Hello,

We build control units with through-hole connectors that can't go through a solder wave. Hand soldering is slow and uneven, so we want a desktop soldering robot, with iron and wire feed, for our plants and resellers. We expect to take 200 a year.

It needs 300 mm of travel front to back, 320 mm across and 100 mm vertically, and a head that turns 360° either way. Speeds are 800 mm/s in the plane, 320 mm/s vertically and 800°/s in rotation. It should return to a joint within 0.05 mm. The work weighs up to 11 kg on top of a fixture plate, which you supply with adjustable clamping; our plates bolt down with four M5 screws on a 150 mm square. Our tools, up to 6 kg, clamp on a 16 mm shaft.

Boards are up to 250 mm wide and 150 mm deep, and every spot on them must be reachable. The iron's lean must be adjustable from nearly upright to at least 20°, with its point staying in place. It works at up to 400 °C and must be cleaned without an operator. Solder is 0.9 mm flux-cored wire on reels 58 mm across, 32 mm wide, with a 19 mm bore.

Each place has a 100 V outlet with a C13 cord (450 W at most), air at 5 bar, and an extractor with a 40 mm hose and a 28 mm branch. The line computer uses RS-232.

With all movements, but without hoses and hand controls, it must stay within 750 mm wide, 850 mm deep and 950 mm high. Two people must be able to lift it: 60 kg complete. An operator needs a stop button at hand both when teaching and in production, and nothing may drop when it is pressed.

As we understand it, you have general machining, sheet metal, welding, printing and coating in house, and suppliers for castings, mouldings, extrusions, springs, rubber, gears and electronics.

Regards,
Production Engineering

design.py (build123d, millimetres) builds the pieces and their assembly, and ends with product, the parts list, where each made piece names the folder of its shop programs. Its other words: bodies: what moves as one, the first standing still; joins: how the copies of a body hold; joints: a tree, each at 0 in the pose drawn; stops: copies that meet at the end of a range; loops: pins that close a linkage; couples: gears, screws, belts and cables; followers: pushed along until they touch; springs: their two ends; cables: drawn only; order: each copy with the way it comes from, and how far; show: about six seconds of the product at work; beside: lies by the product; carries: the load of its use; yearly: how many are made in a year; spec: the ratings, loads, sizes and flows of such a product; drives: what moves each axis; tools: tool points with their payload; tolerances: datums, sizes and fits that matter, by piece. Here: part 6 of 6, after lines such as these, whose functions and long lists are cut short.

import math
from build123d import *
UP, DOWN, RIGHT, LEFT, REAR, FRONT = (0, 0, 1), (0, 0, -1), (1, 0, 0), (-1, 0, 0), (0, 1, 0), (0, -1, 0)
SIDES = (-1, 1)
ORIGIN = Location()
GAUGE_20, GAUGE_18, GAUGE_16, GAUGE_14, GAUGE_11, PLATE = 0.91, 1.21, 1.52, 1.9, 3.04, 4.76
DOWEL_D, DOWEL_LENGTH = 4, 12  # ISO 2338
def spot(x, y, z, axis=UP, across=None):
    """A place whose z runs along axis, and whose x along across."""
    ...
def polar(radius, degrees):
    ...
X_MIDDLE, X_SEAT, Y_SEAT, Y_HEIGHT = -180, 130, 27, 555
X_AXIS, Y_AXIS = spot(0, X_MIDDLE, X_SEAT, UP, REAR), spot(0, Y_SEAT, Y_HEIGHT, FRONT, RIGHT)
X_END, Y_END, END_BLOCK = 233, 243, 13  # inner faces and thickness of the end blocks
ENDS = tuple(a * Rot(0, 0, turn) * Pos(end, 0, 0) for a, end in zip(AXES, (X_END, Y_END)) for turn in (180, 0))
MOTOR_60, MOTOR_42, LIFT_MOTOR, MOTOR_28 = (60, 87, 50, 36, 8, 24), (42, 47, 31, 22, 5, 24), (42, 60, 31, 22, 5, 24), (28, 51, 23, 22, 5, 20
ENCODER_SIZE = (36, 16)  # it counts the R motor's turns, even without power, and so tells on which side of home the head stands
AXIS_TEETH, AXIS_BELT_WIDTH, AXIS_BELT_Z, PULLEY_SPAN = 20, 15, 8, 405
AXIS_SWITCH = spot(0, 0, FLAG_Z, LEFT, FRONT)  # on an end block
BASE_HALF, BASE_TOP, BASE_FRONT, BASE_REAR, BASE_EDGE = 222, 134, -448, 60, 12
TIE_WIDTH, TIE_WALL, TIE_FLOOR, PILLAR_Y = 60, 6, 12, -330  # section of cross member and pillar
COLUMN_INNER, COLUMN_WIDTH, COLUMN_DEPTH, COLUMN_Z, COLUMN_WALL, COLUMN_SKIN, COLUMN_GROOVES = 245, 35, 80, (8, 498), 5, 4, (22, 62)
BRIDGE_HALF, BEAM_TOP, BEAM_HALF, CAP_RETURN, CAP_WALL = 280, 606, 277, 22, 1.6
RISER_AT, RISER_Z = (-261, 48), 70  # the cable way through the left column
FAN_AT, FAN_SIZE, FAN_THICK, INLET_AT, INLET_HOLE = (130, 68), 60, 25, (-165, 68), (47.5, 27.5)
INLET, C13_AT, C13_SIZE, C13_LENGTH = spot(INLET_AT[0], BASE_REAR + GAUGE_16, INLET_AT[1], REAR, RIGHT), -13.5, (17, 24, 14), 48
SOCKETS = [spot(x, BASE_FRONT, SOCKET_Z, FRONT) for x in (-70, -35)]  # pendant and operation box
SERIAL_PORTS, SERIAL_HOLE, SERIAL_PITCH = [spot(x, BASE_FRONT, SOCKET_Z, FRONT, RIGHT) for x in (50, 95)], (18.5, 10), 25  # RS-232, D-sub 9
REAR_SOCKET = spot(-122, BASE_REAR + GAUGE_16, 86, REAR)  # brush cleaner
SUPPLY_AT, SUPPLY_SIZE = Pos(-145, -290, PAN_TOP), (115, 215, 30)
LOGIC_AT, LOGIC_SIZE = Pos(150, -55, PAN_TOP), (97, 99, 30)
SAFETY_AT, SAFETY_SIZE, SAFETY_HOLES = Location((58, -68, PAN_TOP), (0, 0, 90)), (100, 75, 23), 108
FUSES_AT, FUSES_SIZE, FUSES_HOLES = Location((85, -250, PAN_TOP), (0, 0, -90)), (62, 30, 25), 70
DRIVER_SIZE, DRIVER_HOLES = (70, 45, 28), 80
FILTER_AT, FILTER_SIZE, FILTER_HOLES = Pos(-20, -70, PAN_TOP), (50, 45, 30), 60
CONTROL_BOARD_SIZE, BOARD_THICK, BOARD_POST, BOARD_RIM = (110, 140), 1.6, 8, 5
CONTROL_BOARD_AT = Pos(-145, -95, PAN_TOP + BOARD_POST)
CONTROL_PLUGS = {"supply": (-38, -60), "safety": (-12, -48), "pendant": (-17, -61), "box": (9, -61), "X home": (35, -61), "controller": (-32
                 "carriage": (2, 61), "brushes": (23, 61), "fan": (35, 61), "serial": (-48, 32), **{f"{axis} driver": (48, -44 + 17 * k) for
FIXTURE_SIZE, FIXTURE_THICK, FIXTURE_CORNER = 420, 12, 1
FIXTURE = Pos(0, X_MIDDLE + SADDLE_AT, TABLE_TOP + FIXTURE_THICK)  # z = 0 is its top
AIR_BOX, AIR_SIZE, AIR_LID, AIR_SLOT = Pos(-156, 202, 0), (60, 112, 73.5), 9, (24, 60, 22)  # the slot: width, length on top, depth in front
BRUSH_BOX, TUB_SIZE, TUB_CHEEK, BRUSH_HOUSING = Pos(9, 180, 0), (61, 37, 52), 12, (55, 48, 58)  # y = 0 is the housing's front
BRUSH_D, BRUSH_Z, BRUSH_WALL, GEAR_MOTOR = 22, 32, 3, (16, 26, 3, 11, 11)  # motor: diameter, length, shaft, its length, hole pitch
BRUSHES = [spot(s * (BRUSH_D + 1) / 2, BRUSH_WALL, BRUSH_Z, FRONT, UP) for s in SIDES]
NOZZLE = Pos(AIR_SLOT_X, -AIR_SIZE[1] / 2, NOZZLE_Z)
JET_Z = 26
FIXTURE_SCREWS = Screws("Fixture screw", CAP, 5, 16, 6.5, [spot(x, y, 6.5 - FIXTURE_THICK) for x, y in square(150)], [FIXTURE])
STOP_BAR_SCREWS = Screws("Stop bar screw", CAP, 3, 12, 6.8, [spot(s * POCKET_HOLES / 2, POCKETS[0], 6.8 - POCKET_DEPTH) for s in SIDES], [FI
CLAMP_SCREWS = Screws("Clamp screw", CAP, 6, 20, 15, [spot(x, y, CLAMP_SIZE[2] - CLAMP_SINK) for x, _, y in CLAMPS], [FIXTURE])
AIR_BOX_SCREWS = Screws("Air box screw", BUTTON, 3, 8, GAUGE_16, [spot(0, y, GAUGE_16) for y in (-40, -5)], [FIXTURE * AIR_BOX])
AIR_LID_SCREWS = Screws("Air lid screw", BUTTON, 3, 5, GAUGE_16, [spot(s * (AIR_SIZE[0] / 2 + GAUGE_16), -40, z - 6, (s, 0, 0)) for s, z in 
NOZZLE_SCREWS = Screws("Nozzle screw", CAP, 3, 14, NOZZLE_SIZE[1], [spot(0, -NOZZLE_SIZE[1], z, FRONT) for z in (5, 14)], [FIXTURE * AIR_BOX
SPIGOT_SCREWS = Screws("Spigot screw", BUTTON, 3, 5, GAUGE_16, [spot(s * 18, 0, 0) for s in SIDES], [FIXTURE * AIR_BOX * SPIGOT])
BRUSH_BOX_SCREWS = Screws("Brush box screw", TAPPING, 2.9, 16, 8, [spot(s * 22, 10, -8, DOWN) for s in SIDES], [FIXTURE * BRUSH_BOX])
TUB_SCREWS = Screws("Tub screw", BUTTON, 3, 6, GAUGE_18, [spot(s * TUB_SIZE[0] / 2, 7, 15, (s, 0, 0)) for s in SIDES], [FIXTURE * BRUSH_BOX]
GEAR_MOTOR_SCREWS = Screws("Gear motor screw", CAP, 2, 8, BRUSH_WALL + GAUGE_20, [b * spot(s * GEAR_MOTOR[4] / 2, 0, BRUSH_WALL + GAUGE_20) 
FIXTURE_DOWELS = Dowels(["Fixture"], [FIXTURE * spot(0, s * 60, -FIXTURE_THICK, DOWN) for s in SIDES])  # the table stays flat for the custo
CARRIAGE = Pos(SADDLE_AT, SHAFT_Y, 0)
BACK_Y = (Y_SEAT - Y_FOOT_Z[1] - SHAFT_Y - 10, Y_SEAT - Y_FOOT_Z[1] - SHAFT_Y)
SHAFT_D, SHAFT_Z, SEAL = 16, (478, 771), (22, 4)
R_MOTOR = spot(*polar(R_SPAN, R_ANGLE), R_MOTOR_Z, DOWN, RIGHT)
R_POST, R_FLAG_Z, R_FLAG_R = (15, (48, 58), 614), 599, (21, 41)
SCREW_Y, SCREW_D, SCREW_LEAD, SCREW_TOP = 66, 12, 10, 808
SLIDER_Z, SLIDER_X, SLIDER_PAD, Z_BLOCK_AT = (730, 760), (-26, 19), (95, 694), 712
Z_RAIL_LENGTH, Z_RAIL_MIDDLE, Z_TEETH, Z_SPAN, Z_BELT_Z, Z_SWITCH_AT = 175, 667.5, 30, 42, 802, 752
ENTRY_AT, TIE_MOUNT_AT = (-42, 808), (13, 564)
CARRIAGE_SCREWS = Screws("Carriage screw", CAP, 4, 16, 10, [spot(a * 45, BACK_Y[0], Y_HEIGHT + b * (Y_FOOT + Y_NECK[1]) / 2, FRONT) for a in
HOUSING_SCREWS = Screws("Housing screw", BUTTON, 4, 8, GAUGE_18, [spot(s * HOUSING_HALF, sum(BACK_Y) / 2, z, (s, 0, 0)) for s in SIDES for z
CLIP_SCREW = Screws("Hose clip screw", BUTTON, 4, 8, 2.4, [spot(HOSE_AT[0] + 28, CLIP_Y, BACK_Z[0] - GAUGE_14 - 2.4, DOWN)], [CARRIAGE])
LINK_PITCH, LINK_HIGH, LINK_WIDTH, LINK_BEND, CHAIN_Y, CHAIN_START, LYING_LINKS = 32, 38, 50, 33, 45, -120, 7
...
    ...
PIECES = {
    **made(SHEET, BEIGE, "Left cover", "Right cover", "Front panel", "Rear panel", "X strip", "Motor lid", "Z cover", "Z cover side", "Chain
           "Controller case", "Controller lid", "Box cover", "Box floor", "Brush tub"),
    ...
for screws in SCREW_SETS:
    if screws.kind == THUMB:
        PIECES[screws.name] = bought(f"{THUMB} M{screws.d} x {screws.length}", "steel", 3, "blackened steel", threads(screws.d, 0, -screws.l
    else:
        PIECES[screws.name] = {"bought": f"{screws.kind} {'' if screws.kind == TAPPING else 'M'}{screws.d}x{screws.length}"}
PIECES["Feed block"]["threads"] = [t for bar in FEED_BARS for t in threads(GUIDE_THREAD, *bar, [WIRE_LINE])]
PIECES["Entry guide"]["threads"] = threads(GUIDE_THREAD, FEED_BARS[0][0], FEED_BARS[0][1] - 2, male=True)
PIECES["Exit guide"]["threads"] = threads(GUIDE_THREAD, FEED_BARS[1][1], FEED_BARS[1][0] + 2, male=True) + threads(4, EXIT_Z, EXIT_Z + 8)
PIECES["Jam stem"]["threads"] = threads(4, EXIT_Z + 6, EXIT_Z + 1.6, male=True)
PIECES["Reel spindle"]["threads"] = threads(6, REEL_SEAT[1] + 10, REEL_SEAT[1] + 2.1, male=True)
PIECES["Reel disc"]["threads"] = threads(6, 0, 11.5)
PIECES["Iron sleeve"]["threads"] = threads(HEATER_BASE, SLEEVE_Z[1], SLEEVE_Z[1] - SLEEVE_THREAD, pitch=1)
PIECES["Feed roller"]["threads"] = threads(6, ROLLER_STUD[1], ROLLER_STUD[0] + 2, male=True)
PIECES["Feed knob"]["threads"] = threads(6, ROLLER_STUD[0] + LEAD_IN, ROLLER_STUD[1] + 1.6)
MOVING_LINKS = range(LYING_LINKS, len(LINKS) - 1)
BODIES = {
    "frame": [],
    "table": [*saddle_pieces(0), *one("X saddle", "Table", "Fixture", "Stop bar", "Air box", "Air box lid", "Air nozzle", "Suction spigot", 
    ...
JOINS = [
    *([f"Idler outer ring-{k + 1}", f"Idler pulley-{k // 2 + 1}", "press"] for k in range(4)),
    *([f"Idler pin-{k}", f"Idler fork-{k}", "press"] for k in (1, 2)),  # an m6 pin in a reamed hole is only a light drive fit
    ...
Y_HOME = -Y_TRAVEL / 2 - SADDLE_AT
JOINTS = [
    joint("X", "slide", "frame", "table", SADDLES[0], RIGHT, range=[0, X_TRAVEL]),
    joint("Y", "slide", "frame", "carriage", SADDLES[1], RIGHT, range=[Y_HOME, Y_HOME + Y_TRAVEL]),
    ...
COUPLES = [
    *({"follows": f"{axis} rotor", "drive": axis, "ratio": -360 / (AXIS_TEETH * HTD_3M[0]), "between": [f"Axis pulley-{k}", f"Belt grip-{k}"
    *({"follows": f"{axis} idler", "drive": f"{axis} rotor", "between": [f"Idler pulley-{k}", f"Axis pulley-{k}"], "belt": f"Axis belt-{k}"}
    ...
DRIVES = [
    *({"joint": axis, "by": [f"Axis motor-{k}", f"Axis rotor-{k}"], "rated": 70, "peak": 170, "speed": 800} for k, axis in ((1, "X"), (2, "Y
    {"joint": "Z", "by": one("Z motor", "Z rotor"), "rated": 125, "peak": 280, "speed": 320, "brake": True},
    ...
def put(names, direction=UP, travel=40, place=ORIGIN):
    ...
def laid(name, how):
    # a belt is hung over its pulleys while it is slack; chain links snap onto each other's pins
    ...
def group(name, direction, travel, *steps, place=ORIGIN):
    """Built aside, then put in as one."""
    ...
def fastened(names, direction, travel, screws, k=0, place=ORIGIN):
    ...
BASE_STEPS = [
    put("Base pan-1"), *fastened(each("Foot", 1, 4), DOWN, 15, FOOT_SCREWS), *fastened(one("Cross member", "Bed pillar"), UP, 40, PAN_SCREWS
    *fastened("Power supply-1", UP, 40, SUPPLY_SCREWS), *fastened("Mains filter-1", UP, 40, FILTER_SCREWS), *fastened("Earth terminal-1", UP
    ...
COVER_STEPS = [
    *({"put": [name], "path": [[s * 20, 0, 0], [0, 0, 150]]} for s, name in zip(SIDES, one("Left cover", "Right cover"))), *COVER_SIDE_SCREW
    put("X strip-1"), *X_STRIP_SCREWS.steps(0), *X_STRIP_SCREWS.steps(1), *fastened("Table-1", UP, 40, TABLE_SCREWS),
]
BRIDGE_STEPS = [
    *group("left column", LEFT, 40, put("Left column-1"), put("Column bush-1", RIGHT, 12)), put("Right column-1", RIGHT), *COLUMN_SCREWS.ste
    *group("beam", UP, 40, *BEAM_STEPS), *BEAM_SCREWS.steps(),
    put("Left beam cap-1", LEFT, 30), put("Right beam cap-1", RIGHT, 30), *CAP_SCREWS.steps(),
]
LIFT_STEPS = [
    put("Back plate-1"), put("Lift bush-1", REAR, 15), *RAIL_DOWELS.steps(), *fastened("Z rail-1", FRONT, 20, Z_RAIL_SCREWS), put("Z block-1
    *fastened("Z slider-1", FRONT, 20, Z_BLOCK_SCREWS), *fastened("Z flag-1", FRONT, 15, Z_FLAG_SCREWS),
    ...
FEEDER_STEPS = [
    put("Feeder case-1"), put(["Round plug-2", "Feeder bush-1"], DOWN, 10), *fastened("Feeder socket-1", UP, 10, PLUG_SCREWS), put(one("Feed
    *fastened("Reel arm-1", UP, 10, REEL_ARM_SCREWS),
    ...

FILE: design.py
HEAD_STEPS = [
    put("Head body-1"), *INDEX_DOWEL.steps(), put("Diamond pin-1", RIGHT, DOWEL_LENGTH, HEAD),
    *fastened("Iron rail-1", FRONT, 25, IRON_RAIL_SCREWS, place=HEAD), put("Iron block-1", DOWN, 40, HEAD),
    *fastened("Iron slider-1", FRONT, 30, IRON_BLOCK_SCREWS, place=HEAD), *fastened("Iron spring-1", UP, 40, PRESSURE_SCREW, place=HEAD),
    *group("air slide", LEFT, 30, put(one("Air slide", "Air table")), *LIFT_PIN.steps(), put(each("Air elbow", 1, 2), FRONT, 10, HEAD)), *AIR_SLIDE_SCREWS.steps(),
    *group("iron", DOWN, 10, put("Heater block-1"), *fastened("Heater-1", UP, 60, HEATER_SCREW, place=HEAD), place=HEAD), *HEATER_BLOCK_SCREWS.steps(),
    put("Round plug-1", REAR, 15, HEAD), {"put": ["Plug nut-7"], "path": [[6, 0, 0], way(HEAD, (0, 20, 0))]},
    *group("tip", DOWN, 50, put("Iron sleeve-1"), put("Iron tip-1", UP, 70, HEAD), place=HEAD),
    put("Needle link-1", LEFT, 10),
    *group("needle", RIGHT, 20, put("Needle clamp-1"), put("Needle holder-1", UP, 30, HEAD * NEEDLE), put("Needle-1", DOWN, 15, HEAD * NEEDLE), *NEEDLE_SCREW.steps()), *LINK_SCREWS.steps(),
]

FIXTURE_STEPS = [
    put("Fixture-1"), *FIXTURE_DOWELS.steps(), *fastened("Stop bar-1", UP, 15, STOP_BAR_SCREWS), put(each("Clamp nut", 1, 4), DOWN, 10), *fastened(each("Clamp block", 1, 4), UP, 15, CLAMP_SCREWS),
    *group("air cleaner", UP, 10, put("Air box-1"), *AIR_BOX_NUTS.steps(), *fastened("Air nozzle-1", FRONT, 10, NOZZLE_SCREWS), put("Air elbow-3", FRONT, 10),
           {"put": ["Suction spigot-1"], "path": [[22, 0, 0], [0, 0, 60]]}, *SPIGOT_SCREWS.steps()),
    *AIR_BOX_SCREWS.steps(), *fastened("Air box lid-1", UP, 45, AIR_LID_SCREWS),
    *group("brush cleaner", UP, 10, put("Brush housing-1"), put("Tub insert-1", LEFT, 8), put("Tub insert-2", RIGHT, 8),
           put("Brush plug-1", RIGHT, 10), {"put": ["Plug nut-1"], "path": [[-6, 0, 0], [0, 0, -30]]},
           *({"put": [f"Brush motor-{k}", f"Brush shaft-{k}"], "path": [[0, 14.5, 0], [0, 0, -50]]} for k in (1, 2)), *fastened("Brush shield-1", FRONT, 15, GEAR_MOTOR_SCREWS),
           put(each("Brush", 1, 2), FRONT, 12), *fastened("Brush tub-1", FRONT, 50, TUB_SCREWS)), *BRUSH_BOX_SCREWS.steps(),
]

CONTROLLER_STEPS = [
    put("Controller case-1"), *MODULE_NUTS.steps(), *RELAY_NUTS.steps(), *fastened("Earth terminal-2", LEFT, 45, EARTH_SCREWS, 1),
    *fastened("Motor driver-5", LEFT, 45, DRIVER_SCREWS, 4), *fastened("Heater relay-1", LEFT, 45, RELAY_SCREWS), *fastened("Valve manifold-1", LEFT, 45, VALVE_SCREWS),
    *fastened("Limit relay-1", LEFT, 45, LIMIT_SCREWS), put(each("Board post", 5, 8), LEFT, 45), put(each("Lid post", 1, 4), LEFT, 48), put([*each("Panel setter", 1, len(METERS)), "Power switch-1"], FRONT, 20),
    put("Toggle switch-2", REAR, 18), put("Toggle nut-2", FRONT, 15), put(one("Supply union", "Jet union"), REAR, 10), put(each("Plug nut", 5, 6), FRONT, 8),
]

PENDANT_STEPS = [
    put("Pendant top-1"), *fastened("Screen-1", DOWN, 30, SCREEN_SCREWS), put("Keypad-1", UP, 5), put("Stop legend-1", UP, 5), put("Stop button-1", UP, 30), put("Button nut-1", DOWN, 30),
    *fastened("Pendant board-1", DOWN, 20, PENDANT_BOARD_SCREWS), put("Cable bush-1", DOWN, 20), *fastened("Pendant bottom-1", DOWN, 25, PENDANT_SCREWS),
]

BOX_STEPS = [
    put("Box cover-1"), *BOX_EARTH_SCREW.steps(), *({"put": [name], "path": [way(BOX, (0, 10, 0)), [0, 0, -40]]} for name in ("Earth terminal-5", "Box earth nut-1")),
    put("Stop legend-2", UP, 5), put(["Stop button-2", "Start button-1"], UP, 30), put(each("Button nut", 2, 3), DOWN, 55),
    put("Box gland-1", FRONT, 10, BOX), {"put": ["Button nut-4"], "path": [way(BOX, (0, 8, 0)), [0, 0, -40]]},
    *group("box floor", DOWN, 25, put("Box floor-1"), *BOX_NUTS.steps()), *BOX_SCREWS.steps(),
]

ORDER = [
    *BASE_STEPS, *BRIDGE_STEPS, *COVER_STEPS, *fastened("Chain end-1", UP, 10, CHAIN_SCREWS),
    *group("lift", FRONT, 120, *LIFT_STEPS), *CARRIAGE_SCREWS.steps(), *(laid(f"Chain link-{k}", "opened") for k in range(1, len(LINKS) - 1)),
    *group("hose", DOWN, 20, put("Fume hose-1"), put("Hose clip-1", REAR, 30)), *CLIP_SCREW.steps(),
    *group("feeder", LEFT, 100, *FEEDER_STEPS), *FEEDER_ARM_SCREWS.steps(),
    *fastened("Cable plate-1", DOWN, 40, CABLE_PLATE_SCREW), put("Shaft adapter-1", DOWN, 35), *fastened("Angle bracket-1", RIGHT, 20, ADAPTER_SCREWS),
    put("Cable wing-1", RIGHT, 10), put("Cable wing-2", LEFT, 10), *WING_SCREWS.steps(0), *WING_SCREWS.steps(1),
    *group("head", LEFT, 60, *HEAD_STEPS), *INDEX_SCREW.steps(), *ANGLE_KNOB.steps(),
    *group("Z hood", FRONT, 180, put("Z cover-1"), put("Z cover side-1", LEFT, 10)), *HOUSING_SCREWS.steps(), put("Tie mount-1", FRONT, 10),
    put(each("Controller spacer", 1, 4), LEFT, 10), *group("controller", LEFT, 20, *CONTROLLER_STEPS), *CONTROLLER_SCREWS.steps(), put(one("Controller bush", "Cap bush"), LEFT, 55),
    *fastened("Heater board-1", LEFT, 45, HEATER_BOARD_SCREWS), *fastened("Controller lid-1", LEFT, 10, CONTROLLER_LID_SCREWS),
    *group("fixture", UP, 8, *FIXTURE_STEPS), *FIXTURE_SCREWS.steps(),
    *group("pendant", UP, 40, *PENDANT_STEPS), *group("operation box", UP, 40, *BOX_STEPS), put("Mains plug-1", REAR, 20),
]


# ---------------------------------------------------------------- the product: cables and tubes

def cable(d, finish, *runs):
    """Each run is a body, the place that its points are given in, and the points."""
    stations = [(body, Vector(*point(place, *p))) for body, place, *points in runs for p in points]
    through = []
    for k, (body, here) in enumerate(stations):
        before, after = (stations[min(max(k + s, 0), len(stations) - 1)][1] for s in SIDES)
        heading = sum((v.normalized() for v in (here - before, after - here) if v.length), Vector())
        through.append([body, [round(v, 2) for v in here], [round(v, 3) for v in heading.normalized()]])
    return {"d": d, "finish": finish, "through": through}


def fixed(*points):
    return ("frame", ORIGIN, *points)


def base_to_column(dy, dz):
    """Through the cross member's left window and along it into the column."""
    return fixed((-170, -20, RISER_Z + dz), (-185, TIE_WIDTH / 2 + dy - 6, RISER_Z + dz), (-215, TIE_WIDTH / 2 + dy, RISER_Z + dz), (-COLUMN_INNER - 2, TIE_WIDTH / 2 + dy, RISER_Z + dz),
                 (RISER_AT[0] - dz / 2, 40 + dy, RISER_Z + 40))


def column_to_beam(dx, dy):
    x, y = RISER_AT[0] + dx, RISER_AT[1] + dy
    return fixed((x, y, COLUMN_Z[1] - 25), (x, y, COLUMN_Z[1] + 20))


def through_chain(name):
    """Over the Y motor, up through the beam's roof and along the chain."""
    dy, dz = IN_CHAIN[name]
    x, y = CHAIN_HOLE[0], CHAIN_HOLE[1] + dy
    lying = [fixed((-236, y, 593.5 + dz), (-176, y, 593.5 + dz), (x - dz, y, BEAM_TOP - 2 + dz / 2)), ("frame", LINKS[0], (14, dy, dz)), ("frame", LINKS[LYING_LINKS - 1], (LINK_PITCH / 2, dy, dz))]
    return [*lying, *((f"link {k}", LINKS[k], (LINK_PITCH / 2, dy, dz)) for k in MOVING_LINKS), ("carriage", LINKS[-1], (LINK_PITCH, dy, dz))]


def through_cap(name):
    """Up inside the controller, through the beam's cap and on along the chain."""
    dy, dz = IN_CHAIN[name]
    x, y = CAP_WAY[0] + dy - 5, CAP_WAY[1] - dz
    return [("frame", CONTROLLER, (dy - 40, -60, 33 + dz), (dy - 40, -140, 33 + dz), (x - 8, y + 10, 28 + dz), (x, y, 6), (x, y, -12)), *through_chain(name)]


def to_carriage(name, low, riser):
    """From the base, up the column and along the chain into the Z housing."""
    x, y = RISER_AT[0] + riser[0], RISER_AT[1] + riser[1]
    return [base_to_column(*low), fixed((x, y - 12, 400)), column_to_beam(*riser), fixed((x + 4, y + 2, 566)), *through_chain(name), into_housing(IN_CHAIN[name][0] + 7, IN_CHAIN[name][1])]


def into_housing(dx, dz):
    x, z = ENTRY_AT[0] + dx, ENTRY_AT[1] + dz
    return ("carriage", CARRIAGE, (x + 4, BACK_Y[1] + 32, z), (x, BACK_Y[1] + 4, z), (x, BACK_Y[0] - 8, z))


def controller_way(dy, dz):
    """From inside the controller, through its wall and the column's."""
    x, y = CONTROLLER_WAY[0] + dy, CONTROLLER_WAY[1] + dz
    return ("frame", CONTROLLER, (x, y, 14), (x, y, -10))


def backward(run):
    return (*run[:2], *run[:1:-1])


def on_pan(place, *points):
    return ("frame", place, *points)


def control_plug(name):
    """Down onto a plug of the control board."""
    return on_pan(CONTROL_BOARD_AT, (*CONTROL_PLUGS[name], 24), (*CONTROL_PLUGS[name], BOARD_THICK))


def heater_plug(name, along=0):
    x, y = HEATER_PLUGS[name]
    return on_pan(CONTROLLER * HEATER_BOARD_AT, (x, y + along, 14), (x, y + along, BOARD_THICK))


def pendant_plug(name):
    """In from the nearer end of the pendant's board."""
    x, y = PENDANT_PLUGS[name]
    return on_pan(PENDANT * PENDANT_BOARD_AT, (x, y + math.copysign(20, y), 5), (x, y, BOARD_THICK + 2))


def terminal(body, place, d):
    """Into the barrel of a ring terminal."""
    return (body, place, (5.5 * d, 0, d), (3.5 * d, 0, d / 2))


def feeder_pin(x, y):
    """Down from the socket in the feeder's roof."""
    return ("carriage", FEEDER * PLUG_MIDDLE, (x, y, -CASE_ROOF - 2), (x, y, -CASE_ROOF - 8))


def valve_port(name):
    return on_pan(CONTROLLER * VALVES_AT * VALVE_PORTS[name][0], (0, 0, 10), (0, 0, -8))


def module_row(place, size, x):
    """Down onto a terminal of a cased unit."""
    return on_pan(place, (x, size[1] / 2 - 2, size[2] + 7), (x, size[1] / 2 - 4, size[2] - 8))


def cable_tie(body, place, d):
    """A loop about the z of that place, with its tail."""
    return cable(2, "white plastic", (body, place, *((*polar(d / 2, a), a / 360) for a in range(0, 361, 60)), (d / 2, d / 2, 1)))


def chain_tie(body, link):
    """Straps the leads onto the tie plate of an end bracket."""
    under = RELIEF_Z[0] - 1.2
    half = [(5, under), (RELIEF_SLOT_Y - 2, under), (RELIEF_SLOT_Y, RELIEF_Z[1]), (RELIEF_SLOT_Y, 1), (RELIEF_SLOT_Y - 3, 5)]
    loop = [(0, under), *half, (0, 5.5), *((-y, z) for y, z in half[::-1]), (-1, under)]
    return cable(2, "black plastic", (body, link, *((RELIEF_AT, y, z) for y, z in loop)))


BLACK_LEAD, GREY_LEAD, EARTH_LEAD, YELLOW_TUBE, BLUE_TUBE = "black rubber", "#8c8478 plastic", "#8fb032 plastic", "#cfc774 plastic", "#2b9fc9 plastic"
IN_CHAIN = {"Z motor": (-5.3, -2.7), "R motor": (-5.3, 2.7), "signals": (-10, 0), "feeder": (1, 0), "heater": (8.2, -2.4), "down": (7, 2.9), "up": (11.3, 2.2)}  # across and up
INLET_BACK, RELAY_POST = INLET.position.Y - 24, (23, 14, RELAY_SIZE[2] - 8)
FEEDER_SLEEVE, HEATER_SLEEVE = on_pan(CONTROLLER, (-40, -14, 32)), on_pan(CONTROLLER, (-31, -14, 30))  # where the leads for the feeder, and those for the heater, enter one sleeve
DRIVER_ROW, SUPPLY_ROW, LOGIC_ROW = (DRIVER_SIZE[1] / 2 - 4, DRIVER_SIZE[2] - 8), (SUPPLY_SIZE[1] / 2 - 8, 16), (LOGIC_SIZE[1] / 2 - 8, 16)
SIGNAL_FORK = (-46, 66, 740)  # where the signal cable parts in the Z housing
# Between its two ties the bundle loops back along the housing's side, and has the length to wind once round the shaft
HEAD_BUNDLE = [("carriage", ORIGIN, (-266, -106, 604), (-267, -110, 572), (-255, -130, 545), (-224, -165, 533), (-185, -192, 536), (-137, -196.5, 564), (-104, -200, 588), (-74, -183, 594),
                (-55, -127, 569), (-48, -59, 534), (-48, -51, 496), (-65, -69, 469)),
               ("head", ORIGIN, (-85, -103, 467), (-91, -136, 478), (-119, -169, 485), (-165, -172, 490), (-200, -168, 487), (-230, -155, 468), (-247, -128, 440), (-246, -100, 426)), ("head", HEATER_SOCKETS[0], (0, 0, 28))]

# Rails. Mains 100 V, 4.5 A, stays in the base: cord, inlet with switch and 6.3 A fuse, filter; from there to the logic supply, and through a delayed contact
#   of the safety relay to the power supply.
# Earth: from the inlet to its own screw in the rear panel, and on to screws in the pan, the controller and the feeder, and by the heater's cable to the iron.
#   The paint is masked under these screws, and under those of covers and lids.
# 48 V, 7.3 A, from the power supply to the fuse block: 3 A for each axis driver, 5 A for the heater. The heater is held to 100 W while the axes run, and to what they leave of 307 W.
# 24 V, 3.1 A, from the logic supply to the control board, with a 0.5 A fuse each for logic and sensors, fan, safety relay, brake and brushes, and 1.6 A for the controller.
#   Brake, brushes and controller have theirs through a 2 A fuse and the safety relay's other delayed contact.
# 5 V, 1 A, from a regulator on the control board and one on the heater board; the pendant takes its 5 V from the control board.
# X and Y motors (2.8 A a phase): drivers 1 and 2, leads in the base and by the column. Z motor (1.8 A) and R motor (1.4 A): drivers 3 and 4, own cables in the chain.
# Z brake (24 V, 0.1 A): control board output, signal cable in the chain. Fan (24 V, 0.1 A): control board. Brush motors (24 V, 0.2 A): control board output, brush cable.
# Home switches X, Y, Z and R (24 V): control board inputs, by their own leads and the signal cable. R encoder (24 V): the RS-485 line, signal cable.
# RS-232: control board, leads to the front panel. The controller's rocker switches the 24 V of the heater board.
# Feed motor (24 V): driver 5, fed by the heater board; feeder cable in the chain. Wire sensor, jam switch and feed toggle: heater board inputs, feeder cable.
# Heater (48 V, 4.2 A): limit relay, solid state relay, heater cable in the chain, head bundle, its own lead. Both thermocouples come back the same way to the
#   heater board, where one serves the control, and the other a comparator that drops the limit relay at 460 C or if its couple breaks, whatever the processor and the solid state relay do.
# Air valves (24 V, 0.05 A): heater board outputs. One lifts the iron while it is off, the other blows the tip clean. Air comes at 0.5 MPa from the shop's regulator.
# Stop buttons: each opens both channels of the safety relay, by the pendant's and the box's cables. Its instant contact has the control board brake the axes, within 0.3 s, and then set the Z brake while the motor still holds;
#   after 0.5 s it cuts the 48 V of drives and heater and the Z brake's 24 V, and lifts the iron. It stays out until the start button is pressed: one contact resets it, the other is an input.
CABLES = [
    # mains
    cable(7, BLACK_LEAD, on_pan(INLET, (C13_AT, 0, C13_LENGTH - 4), (C13_AT, 0, C13_LENGTH + 24)), fixed((-240, 260, 5), (-455, 420, 4), (-501, 345, 4), (-556, 188, 4), (-605, 127, 4))),
    cable(5, BLACK_LEAD, fixed((INLET_AT[0] + 10, INLET_BACK, INLET_AT[1]), (-150, 5, 62), (-120, -20, 60), (-50, -40, 50)), on_pan(FILTER_AT, (-14, 18, FILTER_SIZE[2] - 8))),
    cable(5, BLACK_LEAD, backward(module_row(FILTER_AT, FILTER_SIZE, 14)), fixed((40, -24, 66), (150, -18, 64)), on_pan(LOGIC_AT, (32, LOGIC_ROW[0], 38), (34, *LOGIC_ROW))),
    cable(5, BLACK_LEAD, backward(module_row(FILTER_AT, FILTER_SIZE, 0)), fixed((0, -60, 72)), module_row(SAFETY_AT, SAFETY_SIZE, -10)),
    cable(5, BLACK_LEAD, backward(module_row(SAFETY_AT, SAFETY_SIZE, -26)), fixed((-10, -130, 66), (-70, -178, 68)), on_pan(SUPPLY_AT, (48, 104, 42), (40, *SUPPLY_ROW))),
    # 48 V
    cable(5, "red plastic", on_pan(SUPPLY_AT, (-30, *SUPPLY_ROW), (-24, 100, 44)), fixed((-100, -225, 72), (40, -240, 66)), module_row(FUSES_AT, FUSES_SIZE, 24)),
    *(cable(4, "red plastic", backward(module_row(FUSES_AT, FUSES_SIZE, 14 - 9 * k)), fixed((108, (DRIVERS[k].position.Y + FUSES_AT.position.Y) / 2 + 10, 66)),
            on_pan(DRIVERS[k], (-30, DRIVER_ROW[0], 38), (-28, *DRIVER_ROW))) for k in range(4)),
    cable(5, "red plastic", backward(module_row(FUSES_AT, FUSES_SIZE, -24)), fixed((60, -180, 78), (-110, -40, 78)), base_to_column(0, 7.5), fixed((-258, 36, 390)), backward(controller_way(-4, -1)),
          on_pan(CONTROLLER, (-26, -10, 22), (-24, 30, 32)), module_row(CONTROLLER * LIMIT_AT, LIMIT_SIZE, -12)),
    cable(2.5, "red plastic", backward(module_row(CONTROLLER * LIMIT_AT, LIMIT_SIZE, -4)), on_pan(CONTROLLER * RELAY_AT, (-14, 10, 35), (-RELAY_POST[0], 4 - RELAY_POST[1], 28), (-RELAY_POST[0], -RELAY_POST[1], RELAY_POST[2]))),
    # earth
    cable(2.5, EARTH_LEAD, fixed((INLET_AT[0], INLET_BACK, INLET_AT[1] - 8), (-165, 28, 52), (-158, 40, 44)), terminal("frame", REAR_EARTH, EARTH_SCREWS.d)),
    cable(2.5, EARTH_LEAD, backward(terminal("frame", REAR_EARTH, EARTH_SCREWS.d)), fixed((-150, 40, 40), (-140, 5, 42), (-115, -12, 42), (-78, -9, 30)), terminal("frame", PAN_EARTH, EARTH_SCREWS.d)),
    cable(2.5, EARTH_LEAD, backward(terminal("frame", PAN_EARTH, EARTH_SCREWS.d)), fixed((-74, -10, 36), (-110, -24, 66)), base_to_column(0, 0), fixed((-261, 40, 390)),
          backward(controller_way(0, 3.5)), on_pan(CONTROLLER, (-36, -18, 14), (-44, 2, 8)), terminal("frame", CONTROLLER_EARTH, EARTH_SCREWS.d)),
    cable(2, EARTH_LEAD, backward(terminal("frame", CONTROLLER_EARTH, EARTH_SCREWS.d)), on_pan(CONTROLLER, (-38, 6, 14)), FEEDER_SLEEVE),
    cable(2, EARTH_LEAD, feeder_pin(0, 4.5), ("carriage", FEEDER, (14, 60, 58), (22, 102, 60)), terminal("carriage", FEEDER_EARTH, EARTH_SCREWS.d)),
    cable(2, EARTH_LEAD, backward(terminal("carriage", FEEDER_EARTH, EARTH_SCREWS.d)), ("carriage", FEEDER, (26, 100, 56), (28, 60, 20), (14, 28, -6), (8, 24, CASE_Z[0] + 6))),
    # 24 V and signals in the base
    cable(4, "red plastic", on_pan(LOGIC_AT, (-30, *LOGIC_ROW), (-34, LOGIC_ROW[0] - 4, 44)), fixed((40, -110, 84), (-140, -168, 74)), control_plug("supply")),
    cable(6, GREY_LEAD, backward(module_row(SAFETY_AT, SAFETY_SIZE, 24)), fixed((-10, -90, 78), (-120, -138, 72)), control_plug("safety")),
    *(cable(5, GREY_LEAD, backward(control_plug(f"{axis} driver")), fixed((-40, -150 + 6 * k, 52), (70, -160 + 6 * k, 54), (100, DRIVERS[k].position.Y + 10, 56)),
            on_pan(DRIVERS[k], (-22, DRIVER_ROW[0], 36), (-16, *DRIVER_ROW))) for k, axis in enumerate("XYZR")),
    cable(5, BLACK_LEAD, on_pan(DRIVERS[0], (16, *DRIVER_ROW), (10, 10, 50)), fixed((70, -378, 84), (MOTOR_60[0] / 2, X_MIDDLE - PULLEY_SPAN / 2, 86))),
    cable(3, GREY_LEAD, on_pan(ENDS[0] * AXIS_SWITCH, (0, -11, 3), (0, -15, 3)), on_pan(X_AXIS, (-X_END + 3, -13, 6), (-X_END + 3, -21, 12.5), (-X_END + 3, -43, 12.5), (-X_END + 10, -51, 0), (-X_END + 10, -51, -22)),
          fixed((36, -422, 74), (-44, -420, 68), (-78, -350, 60), (-80, -200, 58)), control_plug("X home")),
    cable(3, BLACK_LEAD, fixed((FAN_AT[0] - 28, BASE_REAR - FAN_THICK, FAN_AT[1] - 14), (100, 0, 52), (60, -22, 56), (-70, -28, 60)), control_plug("fan")),
    *(cable(6, GREY_LEAD, on_pan(socket, (0, 0, -6), (0, 0, -30)), fixed((-72 + 14 * k, -385, 48), (-92 + 12 * k, -335, 56), (-135 + 16 * k, -200, 56)), control_plug(("pendant", "box")[k]))
      for k, socket in enumerate(SOCKETS)),
    *(cable(4, GREY_LEAD, on_pan(port, (0, 0, -GAUGE_18 - 8), (0, 0, -24)), fixed((20, -420, 46 + 6 * k), (-44, -418, 50 + 6 * k), (-90, -345, 56), (-170, -190, 62)), control_plug("serial")) for k, port in enumerate(SERIAL_PORTS)),
    # up the column
    cable(5, GREY_LEAD, backward(control_plug("controller")), base_to_column(5.8, 4.7), fixed((-262, 44, 390)), backward(controller_way(4, -1)), heater_plug("base")),
    cable(5, BLACK_LEAD, on_pan(DRIVERS[1], (16, *DRIVER_ROW), (14, 24, 48)), fixed((130, -100, 70), (-110, -52, 64)), base_to_column(-5.8, 4.7), fixed((-256, 30, 400)), column_to_beam(4.8, 0),
          fixed((-248, 52, 536), (-PULLEY_SPAN / 2 - MOTOR_60[0] / 2, 56, 545))),
    cable(3, GREY_LEAD, backward(control_plug("Y home")), base_to_column(7.3, -1.7), fixed((-255, 50, 400)), column_to_beam(1.6, -5),
          on_pan(Y_AXIS, (-Y_END - 21, 0, -22), (-Y_END - 23, 0, -4), (-Y_END - 20, 26, 10), (-Y_END - 11, 38, 12), (-Y_END + 2, 36, 12), (-Y_END + 3, 21, 12), (-Y_END + 3, 13, 6)),
          on_pan(ENDS[2] * AXIS_SWITCH, (0, -15, 3), (0, -11, 3))),
    cable(5, BLACK_LEAD, on_pan(DRIVERS[2], (16, *DRIVER_ROW), (14, 24, 48)), fixed((110, -110, 72), (-125, -50, 58)), *to_carriage("Z motor", (-7.3, -1.7), (-3.9, -2.8)),
          ("carriage", CARRIAGE, (-44, 60, 796), (-30, 22, 792), (20, 20, 784), (Z_SPAN, SCREW_Y - LIFT_MOTOR[0] / 2, 745))),
    cable(5, BLACK_LEAD, on_pan(DRIVERS[3], (16, *DRIVER_ROW), (14, 24, 48)), fixed((110, -90, 66), (-125, -44, 58)), *to_carriage("R motor", (-3.2, -6.8), (-3.9, 2.8)),
          ("carriage", CARRIAGE, (-44, 56, 802), (-28, 14, 798), (30, 8, 786), (52, 4, 740), (48, 4, 690), (R_MOTOR.position.X, R_MOTOR.position.Y - MOTOR_42[0] / 2, 666))),
    cable(5, GREY_LEAD, backward(control_plug("carriage")), *to_carriage("signals", (3.2, -6.8), (1.5, 4.6)), ("carriage", CARRIAGE, (-50, 80, 780), SIGNAL_FORK)),
    chain_tie("frame", LINKS[0]), chain_tie("carriage", LINKS[-1]),
    # in the Z housing: brake, encoder and switches
    cable(2.5, BLACK_LEAD, ("carriage", CARRIAGE, SIGNAL_FORK, (-46, 30, 775), (-10, 26, 779), (36, 30, 774), (48, 30, 742), (Z_SPAN + 4, SCREW_Y - 19.6, 708))),
    cable(2.5, GREY_LEAD, ("carriage", CARRIAGE, SIGNAL_FORK, (-48, 26, 775), (-10, 22, 780), (36, 24, 774), (54, 16, 720), (R_MOTOR.position.X, R_MOTOR.position.Y - ENCODER_SIZE[0] / 2, 684))),
    cable(2.5, GREY_LEAD, ("carriage", CARRIAGE, SIGNAL_FORK, (-48, 100, 738), (SLIDER_X[0] - 10.5, BACK_Y[0] - 1, Z_SWITCH_AT))),
    cable(2.5, GREY_LEAD, ("carriage", CARRIAGE, SIGNAL_FORK, (-46, 60, 620), (-24, 48, 606), (-4.5, R_POST[1][0] - 2, R_FLAG_Z))),
    # controller, feeder and head
    cable(3, GREY_LEAD, backward(heater_plug("relay")), on_pan(CONTROLLER * RELAY_AT, (20, -26, 26), (RELAY_POST[0], -RELAY_POST[1], RELAY_POST[2]))),
    cable(4, GREY_LEAD, backward(heater_plug("feed driver")), on_pan(CONTROLLER, (44, -46, 28)), on_pan(DRIVERS[4], (44, -30, 30), (16, *DRIVER_ROW))),
    *(cable(3, BLACK_LEAD, backward(heater_plug(f"valve {k + 1}")), on_pan(CONTROLLER, (55, -60, 22 + 4 * k), (55, 20, 8 + 4 * k), (55, 110, 8 + 4 * k)),
            on_pan(CONTROLLER * VALVES_AT, (46, y - 6, 15), (VALVE_BASE[0] / 2, y, 17))) for k, y in enumerate((-15, 15))),
    *(cable(2, GREY_LEAD, on_pan(CONTROLLER * meter, (6 * s, 0, -15), (6 * s, 0, -25)), heater_plug(f"setter {k + 1}", 3 * s)) for k, meter in enumerate(METERS) for s in SIDES),
    cable(3, GREY_LEAD, on_pan(CONTROLLER * HEAT_TOGGLE, (0, 0, -GAUGE_16 - 10), (0, 0, -GAUGE_16 - 20)), heater_plug("toggle")),
    cable(3, GREY_LEAD, backward(heater_plug("limit")), on_pan(CONTROLLER, (50, -50, 34), (42, 20, 36)), module_row(CONTROLLER * LIMIT_AT, LIMIT_SIZE, 10)),
    *(cable(2, GREY_LEAD, on_pan(CONTROLLER * ROCKER, (0, 3 * s, -16), (0, 3 * s, -26)), on_pan(CONTROLLER, (-30 + s, -50, 24)), heater_plug("switch", 2 * s)) for s in SIDES),
    cable(3, GREY_LEAD, backward(heater_plug("feeder")), on_pan(CONTROLLER, (0, -70, 34), (-20, -4, 36)), FEEDER_SLEEVE),
    cable(2.5, GREY_LEAD, backward(heater_plug("thermocouple")), on_pan(CONTROLLER, (4, -70, 34), (-14, -8, 32)), HEATER_SLEEVE),
    cable(3, "red plastic", on_pan(CONTROLLER * RELAY_AT, (-RELAY_POST[0], *RELAY_POST[1:]), (-34, RELAY_POST[1], 25)), HEATER_SLEEVE),
    cable(8, "#1d2230 plastic", on_pan(DRIVERS[4], (-16, *DRIVER_ROW), (-34, 0, 32)), FEEDER_SLEEVE, *through_cap("feeder"),
          ("carriage", ORIGIN, (-205, 40, 800), (-245, -2, 776), (-275, -32, 764), (-310, -66, 790), (-321, -92, 792), (-314, -112, 770)), ("carriage", FEEDER, (PLUG_X[0], sum(PLUG_Y) / 2, 103))),
    cable(6, BLACK_LEAD, HEATER_SLEEVE, *through_cap("heater"), ("carriage", ORIGIN, (-212, 46, 810), (-250, 0, 806), (-262, -66, 800)),
          ("carriage", FEEDER * FEEDER_GLAND, (-4, 10, 46), (0, 0, 20), (0, 0, -10)), ("carriage", FEEDER, (22, 28, 20), (16, 25, -6), (8, 24, CASE_Z[0] + 6))),

    *(cable(3, BLACK_LEAD, feeder_pin(*pin), ("carriage", FEEDER, *points)) for pin, *points in (
        ((-3.5, 2.5), (-4, 44, 30), (-6, 50, MOTOR_28[0] / 2)), ((3.5, 2), (12, 24, 57), (19, CASE_FACE + 10, 62)),
        ((-3.5, -1.5), (-8, 14, 56), (-10, CASE_FACE + 3, 57)))),
    cable(2, "white plastic", ("carriage", FEEDER, (-10, -6, 57), (-18, -12, 59), (-34, -12, 58), (-43, -14, 43), (-36, -14, 33), (SENSOR_X[0], -14, 41))),
    *(cable(1.5, BLACK_LEAD, feeder_pin(2.5 - 1.4 * s, -3), ("carriage", FEEDER, (18 - 2 * s, 14, 34), *((JAM_LEAD[0] - 1.4 * s, JAM_LEAD[1], z) for z in (-14, CASE_Z[0] - 8)), (30 - s, 2, -50 + 5 * s)),
            ("carriage", FEEDER * JAM_SWITCH, *((s * 5.08, y, MICROSWITCH[2] / 2) for y in (-10, -5)))) for s in SIDES),
    cable(12, "black plastic", *HEAD_BUNDLE),
    cable_tie("carriage", spot(-137, -194, 564, (1, 0, 0.6)), 16),
    cable_tie("head", spot(-91, -136, 479, REAR), 17),  # through two holes of the right wing
    cable(4, BLACK_LEAD, ("iron", HEAD * SPOUT, (0, 0, SPOUT_LENGTH), (0, 0, SPOUT_LENGTH + 10)), ("head", HEAD, (-2, 46, 94), (-10, 48, 118), (-22, 32, 131)),
          ("head", HEATER_SOCKETS[0], (0, 0, -14), (0, 0, -6))),  # the heater's own lead, in a free loop behind the body
    # air
    cable(4, BLACK_LEAD, ("head", ORIGIN, (-240, -143, 454), (-240, -143, 420), (-226, -143, 392)), ("head", ELBOWS[0], (24, 0, 9), (10, 0, 9))),
    cable(4, BLACK_LEAD, ("head", ORIGIN, (-240, -143, 454), (-245, -146, 420), (-234, -146, 384)), ("head", ELBOWS[1], (22, 0, 9), (10, 0, 9))),
    *(cable(4, YELLOW_TUBE, backward(valve_port(port)), on_pan(CONTROLLER, (-40 + 5 * k, 98, 20), (-44 + 5 * k, 60, 36), (-33 + 5 * k, -12, 37)), *through_cap(port),
            ("carriage", ORIGIN, (-208, 52, 796 - 5 * k), (-240, 8, 770 - 5 * k), (-232, -30, 754 - 5 * k), (-224, -62 + 5 * k, 722), (-224, -84 + 5 * k, 634), (-250, -104 + 5 * k, 598)))
      for k, port in enumerate(("down", "up"))),
    cable(4, YELLOW_TUBE, ("carriage", ORIGIN, (-302, -108, 682), (-359, -120, 658), (-410, -125, 643), (-448, -128, 637))),  # a spare, open at both ends
    cable(6, BLUE_TUBE, on_pan(UNIONS[0], (0, 0, 4), (0, 0, 34)), fixed((-352, 176, 230), (-430, 210, 90), (-490, 250, 24), (-440, 200, 4), (-480, 130, 4), (-535, 140, 6))),
    cable(6, YELLOW_TUBE, fixed((-535, 140, 6), (-530, 40, 4), (-515, -44, 4), (-516, -191, 4), (-510, -258, 4))),
    cable(6, BLUE_TUBE, on_pan(UNIONS[0], (0, 0, 2), (0, 0, -24)), on_pan(CONTROLLER, (16, 102, 13)), valve_port("supply")),
    cable(4, YELLOW_TUBE, backward(valve_port("jet")), on_pan(CONTROLLER, (32, 110, 16)), on_pan(UNIONS[1], (0, 0, -16), (0, 0, -6), (0, 0, 14), (0, 0, 30)),
          fixed((-370, 190, 200), (-470, 270, 60), (-500, 330, 24), (-420, 270, 10), (-397, 135, 8), (-448, 85, 8), (-510, 183, 14), (-450, 150, 30), (-370, -20, 110), (-310, -160, 210)),
          ("table", ORIGIN, (-250, -212, 220), (-200, -212, 232)), ("table", ELBOWS[2], (24, 0, 9), (10, 0, 9))),
    # solder wire and its tube
    cable(WIRE_D, "steel", ("carriage", FEEDER, (REEL_AT[0] + REEL_WOUND / 2, WIRE_Y, REEL_AT[1]), (6, WIRE_Y, 120), (0, WIRE_Y, SENSOR_Z[1] + 10), (0, WIRE_Y, 0), (0, WIRE_Y, COLLAR_Z[0] - 10))),
    cable(3, "white plastic", ("jam collar", FEEDER * WIRE_LINE, (0, 0, COLLAR_Z[0] + 1), (0, 0, COLLAR_Z[0] - 30)),
          ("carriage", ORIGIN, (-275, -152, 510), (-274, -175, 411), (-260, -200, 350), (-235, -225, 305)), ("head", ORIGIN, (-203, -240, 278), (-167, -245, 272), (-137, -240, 286), (-126, -226, 325), (-134, -200, 364)),
          ("iron", HEAD * NEEDLE, (0, 0, NEEDLE_HOLDER[2] + 16), (0, 0, NEEDLE_Z[1] + 6))),
    cable(WIRE_D, "steel", ("iron", HEAD * NEEDLE, (0, 0, NEEDLE_Z[1]), (0, 0, 2.2))),
    # brush cleaner, pendant and operation box
    cable(5, BLACK_LEAD, ("table", BRUSH_SOCKETS[0], (0, 0, 20), (0, 0, 60)), ("table", ORIGIN, (152, -116, 222), (166, -72, 226)), fixed((143, -20, 205), (116, 50, 156), (110, 130, 70), (60, 260, 6), (-40, 300, 4), (-110, 200, 40)),
          on_pan(REAR_SOCKET, (0, 0, 56), (0, 0, 20))),
    cable(4, BLACK_LEAD, on_pan(REAR_SOCKET, (0, 0, -6), (0, 0, -66)), control_plug("brushes")),
    *(cable(1.5, colour, ("table", BRUSH_SOCKETS[0], (0, 0, -6), (0, 0, -14)), ("table", FIXTURE * BRUSH_BOX * b, (-12, y, -GEAR_MOTOR[1] - 6), (0, y, -GEAR_MOTOR[1])))
      for s, b in zip(SIDES, BRUSHES) for y, colour in ((4 * s, BLACK_LEAD), (-4 * s, "red plastic"))),  # opposite poles, so that both brushes sweep down the tip
    cable(7, BLACK_LEAD, backward(pendant_plug("base")), on_pan(PENDANT * PENDANT_BOARD_AT, (-36, -86, -6)), on_pan(PENDANT * PENDANT_GLAND, (0, 0, -12), (0, 0, 34)),
          fixed((-500, -480, 5), (-440, -570, 4), (-250, -590, 4), (-120, -550, 16)), on_pan(SOCKETS[0], (0, 0, 52), (0, 0, 20))),
    cable(6, GREY_LEAD, on_pan(BOX * BOX_STOP, (0, 0, -26), (0, -12, -32)), on_pan(BOX * BOX_GLAND, (0, 0, -8), (0, 0, 30)), fixed((-297, -426, 5), (-280, -510, 3), (-170, -570, 3), (-70, -550, 20)),
          on_pan(SOCKETS[1], (0, 0, 52), (0, 0, 20))),
    *(cable(2, GREY_LEAD, on_pan(BOX * BOX_START, (x, 0, -26), (x, -10, -36)), on_pan(BOX * BOX_STOP, (x, 14, -36), (x, 4, -26))) for x in (-5, 5)),
    cable(2, EARTH_LEAD, on_pan(BOX * BOX_GLAND, (0, 0, -8)), on_pan(BOX, (-2, -37, 34), (-1, -41, 45)), terminal("frame", BOX_EARTH, EARTH_SCREWS.d)),
    cable(3, GREY_LEAD, on_pan(PENDANT * PENDANT_STOP, (0, 0, -26), (10, 4, -33), (18, 12, -20)), pendant_plug("stop")),
    cable(1, "white plastic", on_pan(PENDANT, (6, SCREEN_AT[1] - 40, SCREEN_Z + 1)), pendant_plug("screen")),
    cable(1, "white plastic", on_pan(PENDANT, (-8, KEYPAD_Y[1] - 5.5, PENDANT_HIGH - 0.4), (-8, KEYPAD_Y[1] - 5.5, 39), (-16, KEYPAD_Y[1] + 5, 37)), pendant_plug("keypad")),
]


def feed(degrees):
    """The wire turns the pinch roller and the reel."""
    return {"wire feed": -degrees, "pinch roller": round(degrees * ROLLER_D / GUIDE_ROLLER_D), "reel": -round(degrees * ROLLER_D / REEL_WOUND)}


product = {
    "name": "Desktop soldering robot",
    "yearly": 200,
    "pieces": PIECES,
    "bodies": BODIES,
    "joins": JOINS,
    "joints": JOINTS,
    "loops": [{"between": ["slider", "head"], "at": point(CARRIAGE, z=sum(SLIDER_Z) / 2), "axis": UP},
              {"between": [f"link {MOVING_LINKS[-1]}", "carriage"], "at": point(LINKS[-1]), "axis": REAR}],
    "couples": COUPLES,
    "followers": [{"joint": "iron", "between": one("Iron slider", "Lift pin"), "toward": -1},
                  {"joint": "jam lever", "between": one("Jam lever", "Jam collar"), "toward": -1}],
    "stops": [{"joint": "iron", "at": IRON_STOP, "between": one("Iron slider", "Head body")},
              {"joint": "jam", "at": 0, "between": one("Jam collar", "Exit guide")}, {"joint": "jam", "at": -JAM_TRAVEL, "between": one("Jam collar", "Jam stem")}],
    "springs": [{"copy": "Iron spring-1", "from": ["iron", point(HEAD, IRON_RAIL_X, sum(IRON_Y) / 2, IRON_SPRING_Z[0])], "to": ["head", point(HEAD, IRON_RAIL_X, sum(IRON_Y) / 2, IRON_SPRING_Z[1])]},
                {"copy": "Jam spring-1", "from": ["carriage", point(FEEDER * WIRE_LINE, z=JAM_SPRING_Z[0])], "to": ["jam collar", point(FEEDER * WIRE_LINE, z=JAM_SPRING_Z[1])]}],
    "drives": DRIVES,
    "tools": [{"on": "Spline shaft-1", "at": point(CARRIAGE, z=SHAFT_Z[0]), "payload_kg": 6}, {"on": "Table-1", "at": point(FIXTURE, z=-FIXTURE_THICK), "payload_kg": 11}],
    "carries": [{"on": ["Fixture-1"], "newtons": 110}],
    "cables": CABLES,
    "order": ORDER,
    "show": [
        {"move": {"Y": Y_HOME}, "seconds": 0.2},
        {"move": {"X": 190, "Y": 110, "iron lift": IRON_LIFT}, "seconds": 0.9},
        {"move": {"Z": -84, "R": 90}, "seconds": 0.6},
        {"move": {"iron lift": 0, **feed(120)}, "seconds": 0.5},
        {"move": {"X": 225, **feed(480)}, "seconds": 0.9, "steady": True},
        {"move": {"iron lift": IRON_LIFT, "Z": -70}, "seconds": 0.3},
        {"move": {"Y": 138, "R": -90}, "seconds": 0.6},
        {"move": {"Z": -84, "iron lift": 0, **feed(720)}, "seconds": 0.6},
        {"move": {"Z": 0, "R": 0}, "seconds": 0.5},
        {"move": {"X": 0, "Y": 0, "brush 1": -720, "brush 2": 720}, "seconds": 0.9},
        {"move": {"Z": -36}, "seconds": 0.4},
        {"move": {"Z": 0}, "seconds": 0.4},
    ],
    "beside": ["Box floor-1"],
    "tolerances": {"Head body": {"features": [{"at": tuple(at - (1, 0, 0)), "size": "H7", "position": INDEX_POSITION} for at in INDEX_PLACES]},
                   "Angle bracket": {"features": [{"at": (BODY_X[1] + PLATE / 2, *polar(radius, 90 - angle - tilt)), "size": "H7", "position": INDEX_POSITION}
                                                  for radius, angle in INDEX_PINS for tilt in IRON_TILTS]}},
    "spec": {"grams": 45300, "volts": 100, "watts": 450, "hot": {"Heater-1": 400},
             "flows": [{"of": "air", "bar": 5, "in": point(ELBOWS[2], 7, 0, 9), "out": point(FIXTURE * AIR_BOX * NOZZLE, 0, -1, JET_Z), "bore": 1.5}]},
}
